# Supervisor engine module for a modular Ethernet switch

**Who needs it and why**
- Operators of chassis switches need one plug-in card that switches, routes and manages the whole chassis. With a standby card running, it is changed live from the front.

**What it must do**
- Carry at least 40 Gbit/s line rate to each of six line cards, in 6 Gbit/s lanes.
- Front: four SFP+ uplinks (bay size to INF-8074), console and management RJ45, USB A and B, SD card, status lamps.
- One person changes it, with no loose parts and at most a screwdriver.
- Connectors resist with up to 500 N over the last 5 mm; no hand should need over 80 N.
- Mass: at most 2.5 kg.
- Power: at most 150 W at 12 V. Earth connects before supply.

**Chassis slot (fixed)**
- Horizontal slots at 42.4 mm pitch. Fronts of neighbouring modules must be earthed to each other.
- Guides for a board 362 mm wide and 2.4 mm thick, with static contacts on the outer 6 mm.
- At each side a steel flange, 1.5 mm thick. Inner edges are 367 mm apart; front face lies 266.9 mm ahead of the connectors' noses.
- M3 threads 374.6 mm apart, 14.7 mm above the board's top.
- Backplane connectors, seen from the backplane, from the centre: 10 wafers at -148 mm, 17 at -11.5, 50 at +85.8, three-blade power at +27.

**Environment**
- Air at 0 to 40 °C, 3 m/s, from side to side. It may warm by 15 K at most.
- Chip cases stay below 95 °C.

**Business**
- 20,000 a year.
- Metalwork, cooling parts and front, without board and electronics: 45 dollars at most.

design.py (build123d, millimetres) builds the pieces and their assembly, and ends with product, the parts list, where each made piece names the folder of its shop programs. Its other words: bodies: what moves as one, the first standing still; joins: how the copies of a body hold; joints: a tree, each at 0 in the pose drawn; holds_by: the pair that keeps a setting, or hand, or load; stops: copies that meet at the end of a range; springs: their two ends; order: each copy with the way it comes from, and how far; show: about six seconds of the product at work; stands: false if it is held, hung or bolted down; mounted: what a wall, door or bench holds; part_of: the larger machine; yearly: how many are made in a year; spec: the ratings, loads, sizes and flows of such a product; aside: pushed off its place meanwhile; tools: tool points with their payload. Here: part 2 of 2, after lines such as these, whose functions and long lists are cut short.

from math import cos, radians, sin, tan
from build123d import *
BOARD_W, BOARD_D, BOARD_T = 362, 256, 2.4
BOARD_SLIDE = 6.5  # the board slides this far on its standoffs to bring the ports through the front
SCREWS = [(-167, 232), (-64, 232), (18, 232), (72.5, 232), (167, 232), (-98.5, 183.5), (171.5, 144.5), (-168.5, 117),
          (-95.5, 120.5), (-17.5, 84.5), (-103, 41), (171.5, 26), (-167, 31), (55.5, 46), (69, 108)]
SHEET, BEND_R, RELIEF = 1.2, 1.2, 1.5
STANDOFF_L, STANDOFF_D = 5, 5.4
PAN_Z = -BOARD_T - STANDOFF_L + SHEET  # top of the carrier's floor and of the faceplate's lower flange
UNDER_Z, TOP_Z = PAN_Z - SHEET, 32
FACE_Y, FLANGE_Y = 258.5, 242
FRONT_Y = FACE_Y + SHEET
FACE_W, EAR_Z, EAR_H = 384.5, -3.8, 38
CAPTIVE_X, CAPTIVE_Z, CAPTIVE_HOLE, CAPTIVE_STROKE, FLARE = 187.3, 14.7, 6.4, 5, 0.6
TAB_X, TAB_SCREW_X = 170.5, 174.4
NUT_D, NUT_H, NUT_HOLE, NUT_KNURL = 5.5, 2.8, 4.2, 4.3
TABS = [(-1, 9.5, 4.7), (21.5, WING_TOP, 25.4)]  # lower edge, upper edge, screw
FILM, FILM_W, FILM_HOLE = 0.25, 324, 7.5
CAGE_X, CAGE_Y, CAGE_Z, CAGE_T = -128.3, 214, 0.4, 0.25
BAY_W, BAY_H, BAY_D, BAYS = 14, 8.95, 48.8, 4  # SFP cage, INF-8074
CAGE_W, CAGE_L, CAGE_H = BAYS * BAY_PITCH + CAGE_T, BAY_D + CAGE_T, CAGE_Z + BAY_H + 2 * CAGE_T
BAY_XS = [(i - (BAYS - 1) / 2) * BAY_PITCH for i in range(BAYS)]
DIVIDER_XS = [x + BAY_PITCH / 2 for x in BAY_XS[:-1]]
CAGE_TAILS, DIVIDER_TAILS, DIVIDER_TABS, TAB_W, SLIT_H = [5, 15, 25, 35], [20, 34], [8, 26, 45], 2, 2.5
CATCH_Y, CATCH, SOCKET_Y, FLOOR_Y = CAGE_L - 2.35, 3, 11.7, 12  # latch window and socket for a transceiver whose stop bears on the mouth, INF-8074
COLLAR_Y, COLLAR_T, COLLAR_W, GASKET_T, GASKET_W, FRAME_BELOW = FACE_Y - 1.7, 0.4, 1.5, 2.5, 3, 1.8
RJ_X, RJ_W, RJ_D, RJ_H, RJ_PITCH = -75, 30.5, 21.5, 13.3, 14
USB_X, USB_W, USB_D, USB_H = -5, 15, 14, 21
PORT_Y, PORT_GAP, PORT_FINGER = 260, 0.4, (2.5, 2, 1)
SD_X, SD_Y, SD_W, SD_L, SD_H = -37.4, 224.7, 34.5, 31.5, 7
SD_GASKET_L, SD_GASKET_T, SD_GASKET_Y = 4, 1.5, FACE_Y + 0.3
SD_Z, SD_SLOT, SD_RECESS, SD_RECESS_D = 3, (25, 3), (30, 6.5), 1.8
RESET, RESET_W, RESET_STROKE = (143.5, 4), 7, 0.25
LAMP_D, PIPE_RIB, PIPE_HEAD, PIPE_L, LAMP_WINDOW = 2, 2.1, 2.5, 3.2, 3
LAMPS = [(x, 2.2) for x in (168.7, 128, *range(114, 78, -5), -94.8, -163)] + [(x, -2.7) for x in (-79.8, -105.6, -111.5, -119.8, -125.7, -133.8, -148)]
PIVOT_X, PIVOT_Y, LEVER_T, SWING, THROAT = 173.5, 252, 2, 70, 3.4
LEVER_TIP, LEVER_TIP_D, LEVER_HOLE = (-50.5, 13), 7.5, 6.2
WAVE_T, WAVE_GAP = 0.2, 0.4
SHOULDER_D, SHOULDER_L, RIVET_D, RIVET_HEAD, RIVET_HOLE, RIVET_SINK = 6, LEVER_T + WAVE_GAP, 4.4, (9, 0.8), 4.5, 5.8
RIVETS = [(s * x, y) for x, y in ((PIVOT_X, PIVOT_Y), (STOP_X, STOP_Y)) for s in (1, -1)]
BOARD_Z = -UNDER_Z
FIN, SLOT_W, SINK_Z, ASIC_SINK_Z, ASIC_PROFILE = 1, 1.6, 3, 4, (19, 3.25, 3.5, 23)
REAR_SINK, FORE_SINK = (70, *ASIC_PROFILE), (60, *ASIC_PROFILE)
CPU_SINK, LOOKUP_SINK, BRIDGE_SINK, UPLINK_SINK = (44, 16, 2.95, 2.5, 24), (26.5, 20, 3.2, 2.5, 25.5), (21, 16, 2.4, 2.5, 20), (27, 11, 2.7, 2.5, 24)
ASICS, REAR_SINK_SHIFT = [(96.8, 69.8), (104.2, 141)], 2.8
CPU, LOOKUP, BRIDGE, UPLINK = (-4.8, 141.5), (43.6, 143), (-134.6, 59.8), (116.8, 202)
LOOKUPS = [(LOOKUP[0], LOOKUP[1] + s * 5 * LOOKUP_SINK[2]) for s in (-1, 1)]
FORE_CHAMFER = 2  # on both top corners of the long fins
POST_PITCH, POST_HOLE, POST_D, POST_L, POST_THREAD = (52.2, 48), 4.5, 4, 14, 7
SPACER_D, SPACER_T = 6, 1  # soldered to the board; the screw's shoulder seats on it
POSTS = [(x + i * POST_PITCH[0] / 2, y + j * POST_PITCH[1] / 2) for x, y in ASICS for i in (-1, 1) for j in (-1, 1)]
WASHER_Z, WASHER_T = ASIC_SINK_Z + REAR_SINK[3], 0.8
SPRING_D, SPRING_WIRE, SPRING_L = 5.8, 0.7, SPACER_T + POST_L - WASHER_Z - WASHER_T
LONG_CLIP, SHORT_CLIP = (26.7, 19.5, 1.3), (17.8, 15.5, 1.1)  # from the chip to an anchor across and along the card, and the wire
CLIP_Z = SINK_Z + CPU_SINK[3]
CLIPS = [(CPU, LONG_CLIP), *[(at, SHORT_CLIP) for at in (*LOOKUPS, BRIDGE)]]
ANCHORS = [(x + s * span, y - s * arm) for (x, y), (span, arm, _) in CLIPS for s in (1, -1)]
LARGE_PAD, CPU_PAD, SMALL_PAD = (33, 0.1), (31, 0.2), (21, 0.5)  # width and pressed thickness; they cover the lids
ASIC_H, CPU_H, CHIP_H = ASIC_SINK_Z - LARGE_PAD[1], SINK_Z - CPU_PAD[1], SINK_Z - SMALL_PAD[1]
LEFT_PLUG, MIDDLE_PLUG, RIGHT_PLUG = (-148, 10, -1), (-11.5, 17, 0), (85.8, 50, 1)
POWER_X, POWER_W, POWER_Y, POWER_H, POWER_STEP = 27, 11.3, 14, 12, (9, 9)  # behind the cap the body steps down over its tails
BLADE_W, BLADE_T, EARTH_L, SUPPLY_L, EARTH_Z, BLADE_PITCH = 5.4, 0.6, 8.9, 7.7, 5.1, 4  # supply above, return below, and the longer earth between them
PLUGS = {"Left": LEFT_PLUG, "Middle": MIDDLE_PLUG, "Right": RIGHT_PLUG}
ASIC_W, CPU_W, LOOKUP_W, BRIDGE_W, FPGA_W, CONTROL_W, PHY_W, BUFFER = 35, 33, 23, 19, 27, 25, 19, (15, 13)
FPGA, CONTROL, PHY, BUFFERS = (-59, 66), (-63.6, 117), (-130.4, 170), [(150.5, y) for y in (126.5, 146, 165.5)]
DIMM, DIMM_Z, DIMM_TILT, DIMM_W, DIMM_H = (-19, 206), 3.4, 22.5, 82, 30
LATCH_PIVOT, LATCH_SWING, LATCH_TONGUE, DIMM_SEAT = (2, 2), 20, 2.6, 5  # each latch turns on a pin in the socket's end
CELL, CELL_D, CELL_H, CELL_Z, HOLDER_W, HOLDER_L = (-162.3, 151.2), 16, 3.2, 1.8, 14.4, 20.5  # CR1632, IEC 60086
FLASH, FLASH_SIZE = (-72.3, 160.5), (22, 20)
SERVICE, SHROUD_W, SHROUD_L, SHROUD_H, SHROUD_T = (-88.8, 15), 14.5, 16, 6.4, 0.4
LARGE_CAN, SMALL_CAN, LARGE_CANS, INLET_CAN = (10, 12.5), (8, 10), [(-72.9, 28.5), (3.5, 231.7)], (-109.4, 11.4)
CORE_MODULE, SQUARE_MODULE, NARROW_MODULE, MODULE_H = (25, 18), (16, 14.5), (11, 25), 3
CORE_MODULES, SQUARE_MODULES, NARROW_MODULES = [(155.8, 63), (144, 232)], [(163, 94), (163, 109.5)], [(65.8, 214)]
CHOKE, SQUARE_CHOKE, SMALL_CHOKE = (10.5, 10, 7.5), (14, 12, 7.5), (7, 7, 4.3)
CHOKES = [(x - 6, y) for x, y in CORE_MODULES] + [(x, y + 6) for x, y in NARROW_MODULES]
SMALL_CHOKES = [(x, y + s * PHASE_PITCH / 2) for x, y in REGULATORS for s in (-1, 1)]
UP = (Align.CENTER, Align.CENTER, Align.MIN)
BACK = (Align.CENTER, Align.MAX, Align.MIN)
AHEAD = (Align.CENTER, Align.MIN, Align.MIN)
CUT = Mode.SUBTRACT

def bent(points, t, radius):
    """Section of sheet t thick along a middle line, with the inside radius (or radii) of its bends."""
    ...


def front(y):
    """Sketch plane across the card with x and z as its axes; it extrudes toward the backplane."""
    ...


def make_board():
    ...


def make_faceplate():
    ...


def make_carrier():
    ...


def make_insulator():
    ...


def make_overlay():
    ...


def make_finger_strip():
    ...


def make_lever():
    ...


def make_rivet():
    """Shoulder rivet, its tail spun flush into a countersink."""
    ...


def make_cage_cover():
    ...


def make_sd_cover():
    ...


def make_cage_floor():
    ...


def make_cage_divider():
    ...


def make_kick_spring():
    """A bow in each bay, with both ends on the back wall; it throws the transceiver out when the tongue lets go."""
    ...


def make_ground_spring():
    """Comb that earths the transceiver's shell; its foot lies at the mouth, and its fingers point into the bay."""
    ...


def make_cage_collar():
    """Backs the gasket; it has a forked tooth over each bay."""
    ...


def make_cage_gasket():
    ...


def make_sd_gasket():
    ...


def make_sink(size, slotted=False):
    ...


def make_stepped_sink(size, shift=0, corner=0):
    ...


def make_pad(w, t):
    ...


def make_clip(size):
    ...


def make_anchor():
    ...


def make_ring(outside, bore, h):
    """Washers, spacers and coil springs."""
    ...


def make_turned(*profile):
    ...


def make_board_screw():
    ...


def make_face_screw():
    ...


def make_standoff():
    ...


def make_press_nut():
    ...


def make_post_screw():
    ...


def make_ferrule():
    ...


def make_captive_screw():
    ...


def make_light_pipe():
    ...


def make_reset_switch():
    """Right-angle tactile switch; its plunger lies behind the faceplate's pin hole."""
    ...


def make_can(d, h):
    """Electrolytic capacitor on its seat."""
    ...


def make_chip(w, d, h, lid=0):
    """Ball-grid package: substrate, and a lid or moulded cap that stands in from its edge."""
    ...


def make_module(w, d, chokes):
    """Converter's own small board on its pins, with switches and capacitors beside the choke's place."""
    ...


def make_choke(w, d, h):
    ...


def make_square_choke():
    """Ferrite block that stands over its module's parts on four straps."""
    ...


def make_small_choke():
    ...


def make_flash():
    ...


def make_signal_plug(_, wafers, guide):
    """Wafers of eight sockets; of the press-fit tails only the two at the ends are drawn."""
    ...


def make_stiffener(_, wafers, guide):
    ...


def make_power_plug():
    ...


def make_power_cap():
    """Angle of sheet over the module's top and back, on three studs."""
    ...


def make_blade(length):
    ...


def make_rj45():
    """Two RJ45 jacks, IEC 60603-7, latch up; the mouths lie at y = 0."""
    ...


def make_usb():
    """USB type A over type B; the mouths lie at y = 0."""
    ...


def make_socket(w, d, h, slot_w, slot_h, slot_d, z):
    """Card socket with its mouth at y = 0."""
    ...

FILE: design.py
DIMM_PLANE = Plane((0, 0, DIMM_Z), x_dir=(-1, 0, 0), z_dir=(0, sin(radians(DIMM_TILT)), cos(radians(DIMM_TILT))))

def make_dimm_socket():
    with BuildPart() as socket:
        Box(DIMM_W + 8, 9, 2.5, align=UP)
        with Locations(DIMM_PLANE):
            with Locations((0, DIMM_SEAT, 0)):
                Box(DIMM_W + 8, 7, 5, align=(Align.CENTER, Align.MAX, Align.CENTER))
            Box(DIMM_W + 0.2, 6, 1.1, align=(Align.CENTER, Align.MIN, Align.CENTER), mode=CUT)
            with Locations((0, 3, 0)), GridLocations(DIMM_W + 6, 0, 2, 1):
                Box(6, 6, LATCH_TONGUE + 0.2, mode=CUT)
            with Locations((0, LATCH_PIVOT[1], 0)), GridLocations(DIMM_W + 2 * LATCH_PIVOT[0], 0, 2, 1):
                Cylinder(0.7, 4)
    return socket.part


def make_dimm_latch():
    """Its nose enters the module's notch; its foot lies on the socket with one flat when shut, and with the other when open."""
    px, py = LATCH_PIVOT
    heel = px - (DIMM_SEAT - py) * tan(radians(LATCH_SWING / 2))
    with BuildPart() as latch:
        with BuildSketch():
            Polygon((0.1, DIMM_SEAT), (heel, DIMM_SEAT), (4, DIMM_SEAT + (4 - heel) * tan(radians(LATCH_SWING))), (4, 15), (6, 18), (6, 21), (-2.4, 21), (-2.4, 16), (0.1, 13), align=None)
        extrude(amount=3.5, both=True)
        with BuildSketch():
            Polygon((-3, DIMM_SEAT), (0.1, DIMM_SEAT), (0.1, 17), (-1.2, 17), (-1.2, 18), (0.1, 21), (-3, 21), align=None)
        extrude(amount=0.55, both=True, mode=CUT)
        with BuildSketch(), Locations(LATCH_PIVOT):
            Circle(1.6)
            Rectangle(3.2, DIMM_SEAT, align=(Align.CENTER, Align.MIN))
            Circle(0.75, mode=CUT)
        extrude(amount=LATCH_TONGUE / 2, both=True)
    return latch.part


def make_dimm():
    with BuildPart() as dimm:
        with BuildSketch():
            Rectangle(DIMM_W, DIMM_H, align=(Align.CENTER, Align.MIN))
            with Locations((0, 18.9)), GridLocations(DIMM_W, 0, 2, 1):
                Rectangle(3, 4, mode=CUT)
        extrude(amount=0.5, both=True)
        with Locations((0, 19, 0)), GridLocations(8.4, 0, 9, 1):
            Box(7.5, 11, 3.2)
    return dimm.part


def make_cell_holder():
    """The cell stands out of its open sides; two prongs at the back reach over it."""
    top = CELL_Z + CELL_H
    with BuildPart() as holder:
        with BuildSketch():
            Circle(CELL_D / 2 + 0.8)
            Rectangle(HOLDER_W, HOLDER_L, mode=Mode.INTERSECT)
            Rectangle(7, HOLDER_L)
        extrude(amount=top - 0.3)
        with Locations((0, HOLDER_L / 2, 0)), GridLocations(6, 0, 2, 1):
            Box(1, (HOLDER_L - CELL_D) / 2 + 1, top + 0.7, align=BACK)
        with Locations((0, 0, CELL_Z)):
            Cylinder(CELL_D / 2 + 0.05, CELL_H + 0.05, align=UP, mode=CUT)
        with Locations((0, -CELL_D / 2, 0)):
            Box(4, HOLDER_L / 2, top, align=BACK, mode=CUT)
    return holder.part


def make_cell_contact():
    """The holder's plus contact rises from its solder foot, bears on the cell's rim and hooks over it."""
    y, top, t = -CELL_D / 2, CELL_Z + CELL_H, 0.3
    with BuildPart() as contact:
        with BuildSketch(Plane.YZ):
            add(bent([(y - 4.3, t / 2), (y - t / 2, t / 2), (y - t / 2, top + t / 2), (y + 0.5, top + t / 2)], t, [t, 0.05]))
        extrude(amount=1.8, both=True)
    return contact.part


def make_cell():
    with BuildPart() as cell:
        Cylinder(CELL_D / 2, CELL_H, align=UP)
        fillet(cell.edges().filter_by(GeomType.CIRCLE), 0.3)
    return cell.part


def make_shroud():
    """The service header's shell: low shoulders at the mouth, a raised roof, and an upright latch with a window."""
    w, t, mouth, low = SHROUD_W, SHROUD_T, -SHROUD_L / 2, SHROUD_H - 1.2
    with BuildPart() as shroud:
        with BuildSketch(Plane.YZ):
            add(bent([(mouth, low - t / 2), (mouth + 3.5, low - t / 2), (mouth + 5.5, SHROUD_H - t / 2), (-mouth - 1, SHROUD_H - t / 2), (-mouth - 1, SHROUD_H + 2.8)], t, t))
        extrude(amount=w / 2 - 1, both=True)
        with BuildSketch(front(mouth + 3.5)):
            add(bent([(t / 2 - w / 2, 0), (t / 2 - w / 2, low - t / 2), (w / 2 - t / 2, low - t / 2), (w / 2 - t / 2, 0)], t, t))
        extrude(amount=3.5)
        with BuildSketch(Plane.YZ.offset(-w / 2), Plane.YZ.offset(w / 2 - t)):
            Polygon((mouth + 3.5, 0), (-mouth, 0), (-mouth, low), (-mouth - 1.5, SHROUD_H), (mouth + 6.5, SHROUD_H), (mouth + 4.5, low - 2 * t), (mouth + 3.5, low - 2 * t), align=None)
        extrude(amount=t)
        with BuildSketch(Plane.XY.offset(low)), Locations((0, mouth)):
            Trapezoid(6.4, 2.6, 75, align=(Align.CENTER, Align.MIN))
        extrude(amount=-t, mode=CUT)
        with BuildSketch(front(-mouth)), Locations((0, SHROUD_H + 0.5)):
            RectangleRounded(6.5, 2.4, 0.6)
        extrude(amount=2.5, mode=CUT)
    return shroud.part


def make_service_header():
    """The insert that stands in the shell, with a slot for the plug's tongue."""
    with BuildPart() as header:
        with Locations((0, SHROUD_L / 2 - 0.5, 0)):
            Box(SHROUD_W - 2 * SHROUD_T, SHROUD_L - 4.5, SHROUD_H - 2, align=BACK)
        with Locations((0, 4 - SHROUD_L / 2, 1.8)):
            Box(SHROUD_W - 4.5, 6, 1.2, align=AHEAD, mode=CUT)
    return header.part


def on(place, z=0):
    """A place on the card, z above the board."""
    return Pos(*place, BOARD_Z + z)


def facing(x, y, z):
    """A place on the card with the piece's z pointing out of the faceplate."""
    return on((x, y), z) * Rot(-90, 0, 0)


def upright(x, y):
    """A place for a flat piece that is drawn in x and z, and grows from y toward the backplane."""
    return on((x, y)) * Rot(90, 0, 0)


CARD, CAGE, DIMM_PLACE = on((0, 0)), on((CAGE_X, CAGE_Y)), on(DIMM) * DIMM_PLANE.location
SIDES = (1, -1)
# For each bay: the roof, then the wall toward -x and the wall toward +x
GROUND_SEATS = [Plane((x + dx * BAY_W / 2, CAGE_L - CAGE_T, CAGE_H - CAGE_T + (dz - 1) * BAY_H / 2), x_dir=(dz, 0, -dx), z_dir=(-dx, 0, -dz)).location
                for x in BAY_XS for dx, dz in ((0, 1), (-1, 0), (1, 0))]

if __name__ == "__main__":
    lever, rivet, standoff, board_screw = make_lever(), make_rivet(), make_standoff(), make_board_screw()
    washer, post_washer, wave_washer = make_ring(7, 3.2, 0.5), make_ring(9, 4.3, WASHER_T), make_ring(RIVET_HEAD[0], LEVER_HOLE, WAVE_T)
    spring, post_screw, face_screw = make_ring(SPRING_D, SPRING_D - 2 * SPRING_WIRE, SPRING_L), make_post_screw(), make_face_screw()
    ferrule, captive_screw, captive_spring = make_ferrule(), make_captive_screw(), make_ring(5.4, 4.6, CAPTIVE_STROKE + 5)
    divider, light_pipe, anchor, short_clip = make_cage_divider(), make_light_pipe(), make_anchor(), make_clip(SHORT_CLIP)
    large_pad, small_pad, latch, press_nut = make_pad(*LARGE_PAD), make_pad(*SMALL_PAD), make_dimm_latch(), make_press_nut()
    ground_spring, spacer, power_blade = make_ground_spring(), make_ring(SPACER_D, 3.2, SPACER_T), make_blade(SUPPLY_L)
    lookup, buffer = make_chip(LOOKUP_W, LOOKUP_W, CHIP_H, 1), make_chip(*BUFFER, 1.4)
    sfp_socket = make_socket(11, 8.5, 5.4, 9.4, 1.1, 7.5, CAGE_Z + CAGE_T + 2.75)
    core_module = make_module(*CORE_MODULE, [(x, y) for x in (2.5, 6.5, 10.5) for y in (-5.5, 0, 5.5)])
    square_module = make_module(*SQUARE_MODULE, [(x, y) for x in (-6.2, 6.2) for y in (-4.5, 4.5)])

    choke, square_choke, small_choke, large_can = make_choke(*CHOKE), make_square_choke(), make_small_choke(), make_can(*LARGE_CAN)
    assembly = Compound(children=[
        CARD * make_carrier(),  # Carrier-1
        CARD * make_faceplate(),  # Faceplate-1
        on((0, 0), -BOARD_T) * make_board(),  # Board-1
        on((0, 0), PAN_Z) * make_insulator(),  # Insulator-1
        upright(0, FRONT_Y + FILM) * make_overlay(),  # Overlay-1
        on((0, 0), TOP_Z) * make_finger_strip(),  # Finger strip-1
        *[on((s * PIVOT_X, PIVOT_Y), PAN_Z + LEVER_T / 2) * Rot(0, 90 - 90 * s, 0) * lever for s in SIDES],  # Lever
        *[on(at, PAN_Z) * Rot(180, 0, 0) * rivet for at in RIVETS],  # Rivet
        *[on(at, PAN_Z + LEVER_T) * wave_washer for at in RIVETS[:2]],  # Wave washer
        *[facing(s * CAPTIVE_X, FACE_Y, CAPTIVE_Z) * ferrule for s in SIDES],  # Ferrule
        *[facing(s * CAPTIVE_X, FACE_Y, CAPTIVE_Z) * captive_screw for s in SIDES],  # Captive screw
        *[facing(s * CAPTIVE_X, FACE_Y + 4.7, CAPTIVE_Z) * captive_spring for s in SIDES],  # Captive spring
        *[facing(s * TAB_SCREW_X, FRONT_Y, z) * face_screw for s in SIDES for _, _, z in TABS],  # Face screw
        *[facing(s * TAB_SCREW_X, FACE_Y - SHEET, z) * press_nut for s in SIDES for _, _, z in TABS],  # Press nut
        *[facing(x, FRONT_Y + FILM - PIPE_L, z) * light_pipe for x, z in LAMPS],  # Light pipe
        *[on(at, UNDER_Z) * standoff for at in SCREWS + POSTS],  # Standoff
        *[on(at) * washer for at in SCREWS],  # Washer
        *[on(at, 0.5) * board_screw for at in SCREWS],  # Board screw
        CAGE * make_cage_cover(),  # Cage cover-1
        CAGE * Pos(0, 0, CAGE_Z) * make_cage_floor(),  # Cage floor-1
        *[CAGE * Plane.YZ.offset(x).location * divider for x in DIVIDER_XS],  # Cage divider
        CAGE * Pos(0, CAGE_T, SLIT_H) * make_kick_spring(),  # Kick-out spring-1
        *[CAGE * seat * ground_spring for seat in GROUND_SEATS],  # Ground spring
        upright(CAGE_X, COLLAR_Y) * make_cage_collar(),  # Cage collar-1
        upright(CAGE_X, COLLAR_Y + GASKET_T) * make_cage_gasket(),  # Cage gasket-1
        *[CAGE * Pos(x, SOCKET_Y) * sfp_socket for x in BAY_XS],  # SFP socket
        on((RJ_X, PORT_Y)) * make_rj45(),  # RJ45 jack-1
        on((USB_X, PORT_Y)) * make_usb(),  # USB jack-1
        on((SD_X, SD_Y + SD_L)) * make_socket(28, 28, 4.8, 24.3, 2.3, 26.5, SD_Z),  # SD socket-1
        on((SD_X, SD_Y)) * make_sd_cover(),  # SD cover-1
        on((SD_X, SD_GASKET_Y), SD_H) * make_sd_gasket(),  # SD gasket-1
        on((LEFT_PLUG[0], 0)) * make_signal_plug(*LEFT_PLUG),  # Left connector-1
        on((LEFT_PLUG[0], 0)) * make_stiffener(*LEFT_PLUG),  # Left stiffener-1
        on((MIDDLE_PLUG[0], 0)) * make_signal_plug(*MIDDLE_PLUG),  # Middle connector-1
        on((MIDDLE_PLUG[0], 0)) * make_stiffener(*MIDDLE_PLUG),  # Middle stiffener-1
        on((RIGHT_PLUG[0], 0)) * make_signal_plug(*RIGHT_PLUG),  # Right connector-1
        on((RIGHT_PLUG[0], 0)) * make_stiffener(*RIGHT_PLUG),  # Right stiffener-1
        on((POWER_X, 0)) * make_power_plug(),  # Power connector-1
        on((POWER_X, 0), POWER_H) * make_power_cap(),  # Power stiffener-1
        on((POWER_X, 0), EARTH_Z) * make_blade(EARTH_L),  # Earth blade-1
        *[on((POWER_X, 0), EARTH_Z + s * BLADE_PITCH) * power_blade for s in SIDES],  # Power blade
        on(ASICS[0]) * make_chip(ASIC_W, ASIC_W, ASIC_H, 1),  # Fabric chip-1
        on(ASICS[1]) * make_chip(ASIC_W, ASIC_W, ASIC_H, 1),  # Forwarding chip-1
        on(CPU) * make_chip(CPU_W, CPU_W, CPU_H, 1),  # Processor-1
        *[on(at) * lookup for at in LOOKUPS],  # Lookup chip
        on(BRIDGE) * make_chip(BRIDGE_W, BRIDGE_W, CHIP_H, 0.5),  # Bridge chip-1
        on(UPLINK) * make_chip(LOOKUP_W, LOOKUP_W, CHIP_H, 1),  # Statistics chip-1
        on(FPGA) * make_chip(FPGA_W, FPGA_W, 2.6, 0.3),  # Gate array-1
        on(CONTROL) * make_chip(CONTROL_W, CONTROL_W, 2.2, 0.6),  # Control chip-1
        on(PHY) * make_chip(PHY_W, PHY_W, 1.6),  # Uplink chip-1
        *[on(at) * buffer for at in BUFFERS],  # Buffer chip
        on(FLASH) * make_flash(),  # Flash module-1
        *[on(at) * core_module for at in CORE_MODULES],  # Core converter
        *[on(at) * square_module for at in SQUARE_MODULES],  # Square converter
        on(NARROW_MODULES[0]) * make_module(*NARROW_MODULE, [(x, y) for x in (-2.5, 2.5) for y in (-8, -3)]),  # Narrow converter-1
        *[on(at, MODULE_H) * choke for at in CHOKES],  # Choke
        *[on(at, MODULE_H) * square_choke for at in SQUARE_MODULES],  # Square choke
        *[on(at) * small_choke for at in SMALL_CHOKES],  # Small choke
        *[on(at) * large_can for at in LARGE_CANS],  # Large capacitor
        on(INLET_CAN) * make_can(*SMALL_CAN),  # Small capacitor-1
        on((RESET[0], BOARD_D)) * make_reset_switch(),  # Reset switch-1
        facing(RESET[0], BOARD_D - 0.6, RESET[1]) * make_turned((0, 0), (1.75, 0), (1.75, 2), (0, 2)),  # Reset plunger-1
        on(DIMM) * make_dimm_socket(),  # Memory socket-1
        *[DIMM_PLACE * Rot(0, turn, 0) * Pos(DIMM_W / 2) * latch for turn in (0, 180)],  # Memory latch
        DIMM_PLACE * make_dimm(),  # Memory module-1
        on(CELL) * make_cell_holder(),  # Cell holder-1
        on(CELL) * make_cell_contact(),  # Cell contact-1
        on(CELL, CELL_Z) * make_cell(),  # Coin cell-1
        on(SERVICE) * make_service_header(),  # Service header-1
        on(SERVICE) * make_shroud(),  # Service shroud-1
        *[on(at, ASIC_H) * large_pad for at in ASICS],  # Large thermal pad
        on(CPU, CPU_H) * make_pad(*CPU_PAD),  # Processor thermal pad-1
        *[on(at, CHIP_H) * small_pad for at in (*LOOKUPS, BRIDGE, UPLINK)],  # Small thermal pad
        on(ASICS[0], ASIC_SINK_Z) * make_stepped_sink(REAR_SINK, REAR_SINK_SHIFT),  # Rear heat sink-1
        on(ASICS[1], ASIC_SINK_Z) * make_stepped_sink(FORE_SINK, corner=FORE_CHAMFER),  # Fore heat sink-1
        on(CPU, SINK_Z) * make_sink(CPU_SINK, slotted=True),  # Processor heat sink-1
        on(LOOKUP, SINK_Z) * make_sink(LOOKUP_SINK),  # Lookup heat sink-1
        on(BRIDGE, SINK_Z) * make_sink(BRIDGE_SINK, slotted=True),  # Bridge heat sink-1
        on(UPLINK, SINK_Z) * make_sink(UPLINK_SINK),  # Front heat sink-1
        *[on(at, WASHER_Z) * post_washer for at in POSTS],  # Spring seat
        *[on(at, WASHER_Z + WASHER_T) * spring for at in POSTS],  # Sink spring
        *[on(at) * spacer for at in POSTS],  # Solder spacer
        *[on(at, SPACER_T) * post_screw for at in POSTS],  # Shoulder screw
        on(CPU, CLIP_Z) * make_clip(LONG_CLIP),  # Long clip-1
        *[on(at, CLIP_Z) * short_clip for at, _ in CLIPS[1:]],  # Short clip
        *[on(at) * anchor for at in ANCHORS],  # Anchor
    ])

STEEL, BLACK_SINK, SILVER = "galvanised steel DX51D", "black anodised", "nickel"
CAPTIVE = "captive panel screw M3, spring ejected, flare-in"
RESET_SWITCH = "right-angle tactile switch 7 x 7, 1.6 N"
MEMORY_SOCKET, POWER_PLUG = "mini DIMM socket, 244 contacts, 22.5 degrees", "backplane power module, 3 blades, 20 A each, earth first"
CELL_HOLDER, SERVICE_HEADER = "surface-mount holder for a 16 mm coin cell", "right-angle bench supply header, 2 way with an enable pin, latching shroud"
PLUG_GREY, CHIP_GREY, MODULE_GREEN, CREAM = "#55596a plastic", "#45454b plastic", "#3c5a38 plastic", "#e2dcc0 plastic"


def made(name, material, finish, **more):
    return {name: {"folder": name.lower().replace(" ", "_").replace("-", "_"), "material": material, "finish": finish, **more}}


def bought(name, what, finish, grams, **more):
    return {name: {"bought": what, "finish": finish, "grams": grams, **more}}


def m3(start, end, male=True):
    return [{"male": male, "d": 3, "pitch": 0.5, "from": [0, 0, start], "to": [0, 0, end]}]


def copies(name, count, first=1):
    return [f"{name}-{i}" for i in range(first, first + count)]


def put(names, way=(0, 0, 1), travel=40):
    return {"put": [names] if isinstance(names, str) else names, "from": list(way), "travel": travel}


def world(x, y, z):
    return [x, y, BOARD_Z + z]


SOLDERED = ["Fabric chip-1", "Forwarding chip-1", "Processor-1", *copies("Lookup chip", 2), "Bridge chip-1", "Statistics chip-1", "Gate array-1", "Control chip-1",
            "Uplink chip-1", *copies("Buffer chip", 3), "Flash module-1", *copies("SFP socket", BAYS), "SD socket-1", "RJ45 jack-1", "USB jack-1",
            *copies("Small choke", 4), *copies("Large capacitor", 2), "Small capacitor-1", *copies("Anchor", len(ANCHORS)),
            *copies("Solder spacer", len(POSTS))]
CONVERTERS = [*copies("Core converter", 2), "Narrow converter-1", *copies("Square converter", 2)]
CHOKE_SEATS = list(zip(copies("Choke", 3) + copies("Square choke", 2), CONVERTERS))
COOLED = list(zip(copies("Large thermal pad", 2) + ["Processor thermal pad-1"] + copies("Small thermal pad", 4), [f"{s} heat sink-1" for s in ("Rear", "Fore", "Processor", "Lookup", "Lookup", "Bridge", "Front")]))
CLIP_NAMES = ["Long clip-1", *copies("Short clip", 3)]
STANDOFFS, PIPES, DIVIDERS = copies("Standoff", len(SCREWS + POSTS)), copies("Light pipe", len(LAMPS)), copies("Cage divider", BAYS - 1)
GROUNDS = copies("Ground spring", 3 * BAYS)
DIVIDER_GROUNDS = {divider: [GROUNDS[3 * i + 2], GROUNDS[3 * i + 4]] for i, divider in enumerate(DIVIDERS)}
COVER_GROUNDS = [*GROUNDS[::3], GROUNDS[1], GROUNDS[-1]]
FORWARD, BELOW = (0, 1, 0), (0, 0, -1)
LATCHES = [(1, "left", 1), (2, "right", -1)]

product = {
    "name": "Switch supervisor engine module",
    "yearly": 20000,
    "part_of": "modular Ethernet switch",
    "stands": False,
    "mounted": ["Faceplate-1"],  # the board's gold strips also lie in the chassis' card guides
    "pieces": {
        **made("Carrier", STEEL, "zinc steel"),
        **made("Faceplate", STEEL, "zinc steel"),
        **made("Board", "FR4", "#3f9a74 plastic"),  # fourteen layers of low-loss laminate
        **made("Insulator", "PC V0", "black plastic"),
        **made("Overlay", "PC", "#54585c plastic", flexible=True),  # a film, whose lower edge tucks behind the levers
        **made("Finger strip", "phosphor bronze", SILVER, flexible=True),  # drawn free; the card in the next slot presses it down
        **made("Lever", "steel C45", "zinc steel"),
        **made("Rivet", "cold-heading steel C10C", "zinc steel", set=True),
        **made("Cage cover", "nickel silver", SILVER),
        **made("Cage floor", "nickel silver", SILVER),
        **made("Cage divider", "nickel silver", SILVER),
        **made("Kick-out spring", "stainless spring steel 301", "stainless steel", flexible=True),  # both kinds are drawn free, with the bays empty
        **made("Ground spring", "nickel silver", SILVER, flexible=True),
        **made("Cage collar", "nickel silver", SILVER),
        **made("Cage gasket", "foam", "black foam"),  # conductive foam
        **made("SD cover", "nickel silver", SILVER),
        **made("SD gasket", "foam", "black foam"),  # conductive foam
        **{k: v for s in ("Rear", "Fore", "Processor", "Lookup", "Bridge", "Front") for k, v in made(f"{s} heat sink", "aluminium 6063-T6", BLACK_SINK).items()},
        **made("Sink spring", "stainless steel 304", "stainless steel"),
        **made("Long clip", "stainless spring steel 301", "stainless steel", flexible=True),
        **made("Short clip", "stainless spring steel 301", "stainless steel", flexible=True),
        **bought("Large thermal pad", "phase-change thermal pad 33 x 33, 0.1 pressed, 5 W/mK", "grey rubber", 0.3),
        **bought("Processor thermal pad", "thermal pad 31 x 31 x 0.2, adhesive on both faces, 1.5 W/mK", "grey rubber", 0.3),
        **bought("Small thermal pad", "thermal pad 21 x 21 x 0.5, adhesive on both faces, 1.5 W/mK", "grey rubber", 0.4),
        **bought("Standoff", "self-clinching standoff M3 x 5, heavy barrel of 5.4", "zinc steel", 0.7, threads=m3(STANDOFF_L, 0, False)),
        **bought("Solder spacer", "surface-mount steel spacer 6 x 3.2 x 1", "tin", 0.15),
        "Board screw": {"bought": "ISO7045 M3x6"},  # board, face and shoulder screws have a locking patch on the thread
        "Washer": {"bought": "ISO7089 M3"},
        "Spring seat": {"bought": "ISO7089 M4"},
        **bought("Wave washer", "wave spring washer 6.2 x 9 x 0.2, 0.8 high free, 30 N at 0.4", "stainless steel", 0.05),  # squeezed between lever and rivet head; drawn flat
        **bought("Face screw", "undercut countersunk screw M3 x 5, small head of 5, cross recess", "zinc steel", 0.3, threads=m3(-1, -5)),
        **bought("Press nut", "press-in nut M3, knurled shank, body 5.5 x 2.8", "zinc steel", 0.4, threads=m3(SHEET - 0.1, -NUT_H, False)),
        **bought("Shoulder screw", "heat sink shoulder screw M3, shoulder 4 x 14, cross recess", "zinc steel", 2.3, threads=m3(0, -POST_THREAD)),
        **bought("Ferrule", CAPTIVE, SILVER, 1.5, set=True),
        **bought("Captive screw", CAPTIVE, SILVER, 5),  # its thread goes into the chassis and is drawn plain
        **bought("Captive spring", CAPTIVE, "stainless steel", 0.1),
        **bought("Light pipe", "press-in light pipe 2 x 3.2, head of 2.5", "clear", 0.01, material="PC"),
        **bought("Anchor", "solder anchor for heat sink clips", "tin", 0.1),
        **bought("SFP socket", "SFP+ connector, 20 contacts", "black plastic", 0.8),
        **bought("RJ45 jack", "shielded RJ45 jack 1 x 2 with panel fingers, one port with 1000BASE-T magnetics, 1500 V", SILVER, 9, inside="black plastic"),
        **bought("USB jack", "stacked USB A over B jack with panel fingers", SILVER, 6, inside="black plastic"),
        **bought("SD socket", "SD card socket", "black plastic", 2.5),
        **{k: v for side, (_, n, _) in PLUGS.items() for part, finish, grams in (("connector", PLUG_GREY, 1.3), ("stiffener", "stainless steel", 0.2))
           for k, v in bought(f"{side} {part}", f"press-fit backplane connector, 8 rows, {n} wafers", finish, round(grams * n)).items()},
        **bought("Power connector", POWER_PLUG, PLUG_GREY, 4, inside="black plastic"),
        **bought("Power stiffener", POWER_PLUG, "stainless steel", 0.4),
        **bought("Power blade", POWER_PLUG, "gold", 0.2),  # gold-plated copper alloy
        **bought("Earth blade", POWER_PLUG, "gold", 0.25),
        **bought("Fabric chip", "switch fabric ASIC, 68 serial lanes, BGA 35 x 35, 30 W", MODULE_GREEN, 14),
        **bought("Forwarding chip", "forwarding ASIC, BGA 35 x 35, 30 W", MODULE_GREEN, 14),
        **bought("Processor", "processor 1.5 GHz, BGA 33 x 33, 18 W", "#9a8440 plastic", 10),
        **bought("Lookup chip", "lookup memory, BGA 23 x 23, 7 W", "#9a8440 plastic", 5),
        **bought("Bridge chip", "bus bridge, BGA 19 x 19, 5 W", "#9a8440 plastic", 3),
        **bought("Statistics chip", "flow statistics chip, BGA 23 x 23, 6 W", CHIP_GREY, 5),

        **bought("Gate array", "gate array, lidded BGA 27 x 27, 2 W", "#d2d0c8 paint", 8),  # the lid is plated metal
        **bought("Control chip", "system controller, BGA 25 x 25, 2 W", "#585a66 plastic", 3),
        **bought("Uplink chip", "quad uplink PHY, BGA 19 x 19, 2 W", CHIP_GREY, 1.5),
        **bought("Buffer chip", "packet buffer memory, BGA 15 x 13, 1 W", CHIP_GREY, 0.6),
        **bought("Flash module", "boot flash module 1 GB", "#6d7468 plastic", 2),
        **bought("Core converter", "DC-DC converter module 12 V, 40 A", MODULE_GREEN, 4),
        **bought("Square converter", "DC-DC converter module 12 V, 20 A", MODULE_GREEN, 2),
        **bought("Narrow converter", "DC-DC converter module 12 V, 25 A", MODULE_GREEN, 2),
        **bought("Choke", "power choke of a converter module, 10.5 x 10", CHIP_GREY, 4),
        **bought("Square choke", "power choke of a converter module, 14 x 12", "#66666a plastic", 5),
        **bought("Small choke", "moulded power choke 1 uH, 10 A, 7 x 7", "#66666a plastic", 1.2),
        **bought("Large capacitor", "electrolytic capacitor 470 uF 25 V, 10 x 12.5", "#cfd1d4 paint", 1.5),  # both sizes are aluminium cans on plastic seats
        **bought("Small capacitor", "electrolytic capacitor 220 uF 25 V, 8 x 10", "#cfd1d4 paint", 0.8),
        **bought("Reset switch", RESET_SWITCH, "black plastic", 0.4),
        **bought("Reset plunger", RESET_SWITCH, "black plastic", 0.05),
        **bought("Memory socket", MEMORY_SOCKET, "black plastic", 6),
        **bought("Memory latch", MEMORY_SOCKET, CREAM, 0.6),
        **bought("Memory module", "mini DIMM 2 GB, 82 x 30, 3 W", "#2e4028 plastic", 10),
        **bought("Cell holder", CELL_HOLDER, CREAM, 0.8),
        **bought("Cell contact", CELL_HOLDER, "tin", 0.1),
        **bought("Coin cell", "lithium coin cell CR1632, 3 V", "stainless steel", 1.8),
        **bought("Service header", SERVICE_HEADER, "black plastic", 1.5),
        **bought("Service shroud", SERVICE_HEADER, "tin", 1.5),
    },
    "bodies": {"card": ["Faceplate-1"], "right lever": ["Lever-1"], "left lever": ["Lever-2"], "right screw": ["Captive screw-1"], "left screw": ["Captive screw-2"],
               "plunger": ["Reset plunger-1"], "left latch": ["Memory latch-1"], "right latch": ["Memory latch-2"]},
    "joins": [
        *[[c, "Carrier-1", "press"] for c in STANDOFFS + copies("Press nut", 4)],
        *[[c, "Faceplate-1", "press"] for c in PIPES],
        *[[c, "Carrier-1", "stake"] for c in copies("Rivet", 4)], *[[c, "Faceplate-1", "stake"] for c in copies("Ferrule", 2)],
        ["Insulator-1", "Carrier-1", "glue"], ["Overlay-1", "Faceplate-1", "glue"], ["Finger strip-1", "Faceplate-1", "glue"],  # adhesive backs; the strip's conducts
        *[[c, "Board-1", "solder"] for c in SOLDERED + CONVERTERS + DIVIDERS + ["Memory socket-1", "Cell holder-1", "Service header-1", "Service shroud-1", "Reset switch-1", "Cage cover-1", "SD cover-1"]],
        *[[choke, module, "solder"] for choke, module in CHOKE_SEATS],  # the converters are bought with their chokes on
        *[[f"{side} connector-1", "Board-1", "press"] for side in (*PLUGS, "Power")],
        *[[c, "Cage cover-1", "weld"] for c in ["Cage floor-1", "Cage collar-1", *DIVIDERS, *COVER_GROUNDS]],  # laser spots
        *[[c, divider, "weld"] for divider, pair in DIVIDER_GROUNDS.items() for c in pair],
        ["Cage gasket-1", "Cage collar-1", "glue"], ["SD gasket-1", "SD cover-1", "glue"],
        *[[pad, sink, "glue"] for pad, sink in COOLED], *[[pad, chip, "glue"] for (pad, _), chip in zip(COOLED[2:], SOLDERED[2:])],
        *[[pad, chip, "rests"] for (pad, _), chip in zip(COOLED[:2], SOLDERED)],  # the phase-change pads lie on their chips, under four springs each
        *[[clip, f"Anchor-{2 * i + k}", "snap"] for i, clip in enumerate(CLIP_NAMES) for k in (1, 2)],  # each arm is pressed down and hooked sideways under its anchor
        *[["Coin cell-1", c, "snap"] for c in ("Cell holder-1", "Cell contact-1")],
    ],
    "joints": [
        *[{"name": f"{side} ejector", "type": "hinge", "on": "card", "moves": f"{side} lever", "at": world(s * PIVOT_X, PIVOT_Y, PAN_Z), "axis": [0, 0, -s],
           "range": [0, SWING], "holds_by": [f"Wave washer-{i}", f"Lever-{i}"]} for i, side, s in ((1, "right", 1), (2, "left", -1))],
        *[{"name": f"{side} fastener", "type": "turn-slide", "on": "card", "moves": f"{side} screw", "at": world(s * CAPTIVE_X, FACE_Y, CAPTIVE_Z), "axis": [0, -1, 0],
           "range": [0, CAPTIVE_STROKE]} for side, s in (("right", 1), ("left", -1))],
        {"name": "reset", "type": "slide", "on": "card", "moves": "plunger", "at": world(RESET[0], BOARD_D, RESET[1]), "axis": [0, -1, 0], "range": [0, RESET_STROKE]},
        *[{"name": f"{side} memory latch", "type": "hinge", "on": "card", "moves": f"{side} latch", "at": list((DIMM_PLACE * Pos(s * (DIMM_W / 2 + LATCH_PIVOT[0]), LATCH_PIVOT[1])).position),
           "axis": list(DIMM_PLANE.z_dir * -s), "range": [0, LATCH_SWING], "holds_by": ["Memory socket-1", f"Memory latch-{i}"]} for i, side, s in LATCHES],  # the socket has its own detents
    ],
    "stops": [{"joint": f"{side} ejector", "at": at, "between": [f"Lever-{i}", stop]}
              for i, side in ((1, "right"), (2, "left")) for at, stop in ((0, "Overlay-1"), (SWING, f"Rivet-{i + 2}"))]
    + [{"joint": f"{side} memory latch", "at": at, "between": [f"Memory latch-{i}", "Memory socket-1"]} for i, side, _ in LATCHES for at in (0, LATCH_SWING)],
    "springs": [{"copy": f"Captive spring-{i}", "from": ["card", world(s * CAPTIVE_X, FACE_Y + 4.7, CAPTIVE_Z)],
                 "to": [f"{side} screw", world(s * CAPTIVE_X, FACE_Y + 9.7 + CAPTIVE_STROKE, CAPTIVE_Z)]} for i, side, s in ((1, "right", 1), (2, "left", -1))],
    "order": [
        put("Carrier-1"), put(STANDOFFS, BELOW, 10),
        put(copies("Lever", 2), FORWARD), put(copies("Wave washer", 2)), put(copies("Rivet", 4)),  # on the bare carrier, where a straight anvil reaches the heads
        put(copies("Press nut", 4), (0, -1, 0), 10), put("Insulator-1"),
        {"group": "front", "steps": [
            put("Faceplate-1"), *[put([f"Ferrule-{i}", f"Captive screw-{i}", f"Captive spring-{i}"], FORWARD, 10) for i in (1, 2)], put(PIPES, FORWARD, 10), put("Finger strip-1"),
        ]},
        put("@front", travel=45), put(copies("Face screw", 4), FORWARD, 10),
        put("Overlay-1", FORWARD),
        {"group": "board", "steps": [
            put("Board-1"), put(SOLDERED), put(CONVERTERS), put([choke for choke, _ in CHOKE_SEATS]),
            put(["Memory socket-1", *copies("Memory latch", 2)]), put(["Reset switch-1", "Reset plunger-1"]), put("SD cover-1"),
            put(["Cell holder-1", "Cell contact-1"]), put(["Service header-1", "Service shroud-1"]),
            *[{"group": f"divider {i}", "steps": [put(divider), *[put(c, FORWARD, 15) for c in pair]]} for i, (divider, pair) in enumerate(DIVIDER_GROUNDS.items())],
            {"group": "cage", "steps": [
                put("Cage cover-1"), put([*COVER_GROUNDS, "Kick-out spring-1"], BELOW, 15), *[put(f"@divider {i}", BELOW, 20) for i in range(BAYS - 1)],
                put("Cage floor-1", BELOW, 15), put("Cage collar-1", FORWARD, 15),
            ]}, put("@cage"),
            *[put([f"{side} connector-1", f"{side} stiffener-1"]) for side in PLUGS], put(["Power connector-1", "Power stiffener-1", "Earth blade-1", *copies("Power blade", 2)]),
            put("Cage gasket-1", FORWARD, 15), put("SD gasket-1"),  # after all soldering
        ]},
        {"put": ["@board"], "path": [[0, 0, 0.2], [0, -BOARD_SLIDE, 0], [0, 0, 2.5], [0, -18, 0], [0, 0, 45]]},
        put(copies("Washer", len(SCREWS))), put(copies("Board screw", len(SCREWS))),
        put("Memory module-1", DIMM_PLANE.y_dir, 22) | {"aside": {f"Memory latch-{i}": list(DIMM_PLANE.x_dir * 3 * s) for i, _, s in LATCHES}},  # the latches stand open
        put("Coin cell-1"),
        put([pad for pad, _ in COOLED]), put(sorted({sink for _, sink in COOLED})), put(CLIP_NAMES),
        put(copies("Spring seat", len(POSTS))), put(copies("Sink spring", len(POSTS))), put(copies("Shoulder screw", len(POSTS))),
    ],
    "show": [
        {"move": {"right ejector": SWING, "left ejector": SWING}, "seconds": 1.5},
        {"move": {"right ejector": 0, "left ejector": 0}, "seconds": 1.5},
        {"move": {f"{side} fastener.{way}": to for side in ("right", "left") for way, to in (("slide", CAPTIVE_STROKE), ("turn", 1080))}, "seconds": 2},
        {"light": True, "seconds": 1},
    ],
    "spec": {
        "size": [FACE_W, None, None], "volts": 12, "watts": 135, "amps": dict.fromkeys(copies("Power blade", 2), 11.25),
        "mates": [["Cage cover-1", "SFP cage"], ["RJ45 jack-1", "RJ45 jack"]],
        "swap": {"pull": [0, 1, 0], "grip": "Lever-1", "release": "right ejector", "tools": False, "undo": copies("Captive screw", 2)},  # both levers are worked together
        "air": {"in": [1, 0, 0], "watts": 135, "rise": 15, "inlet": 40, "m_s": 3},
        "loads": [{"joint": "right ejector", "newtons": 100}, {"joint": "left ejector", "newtons": 100}],
    },
}
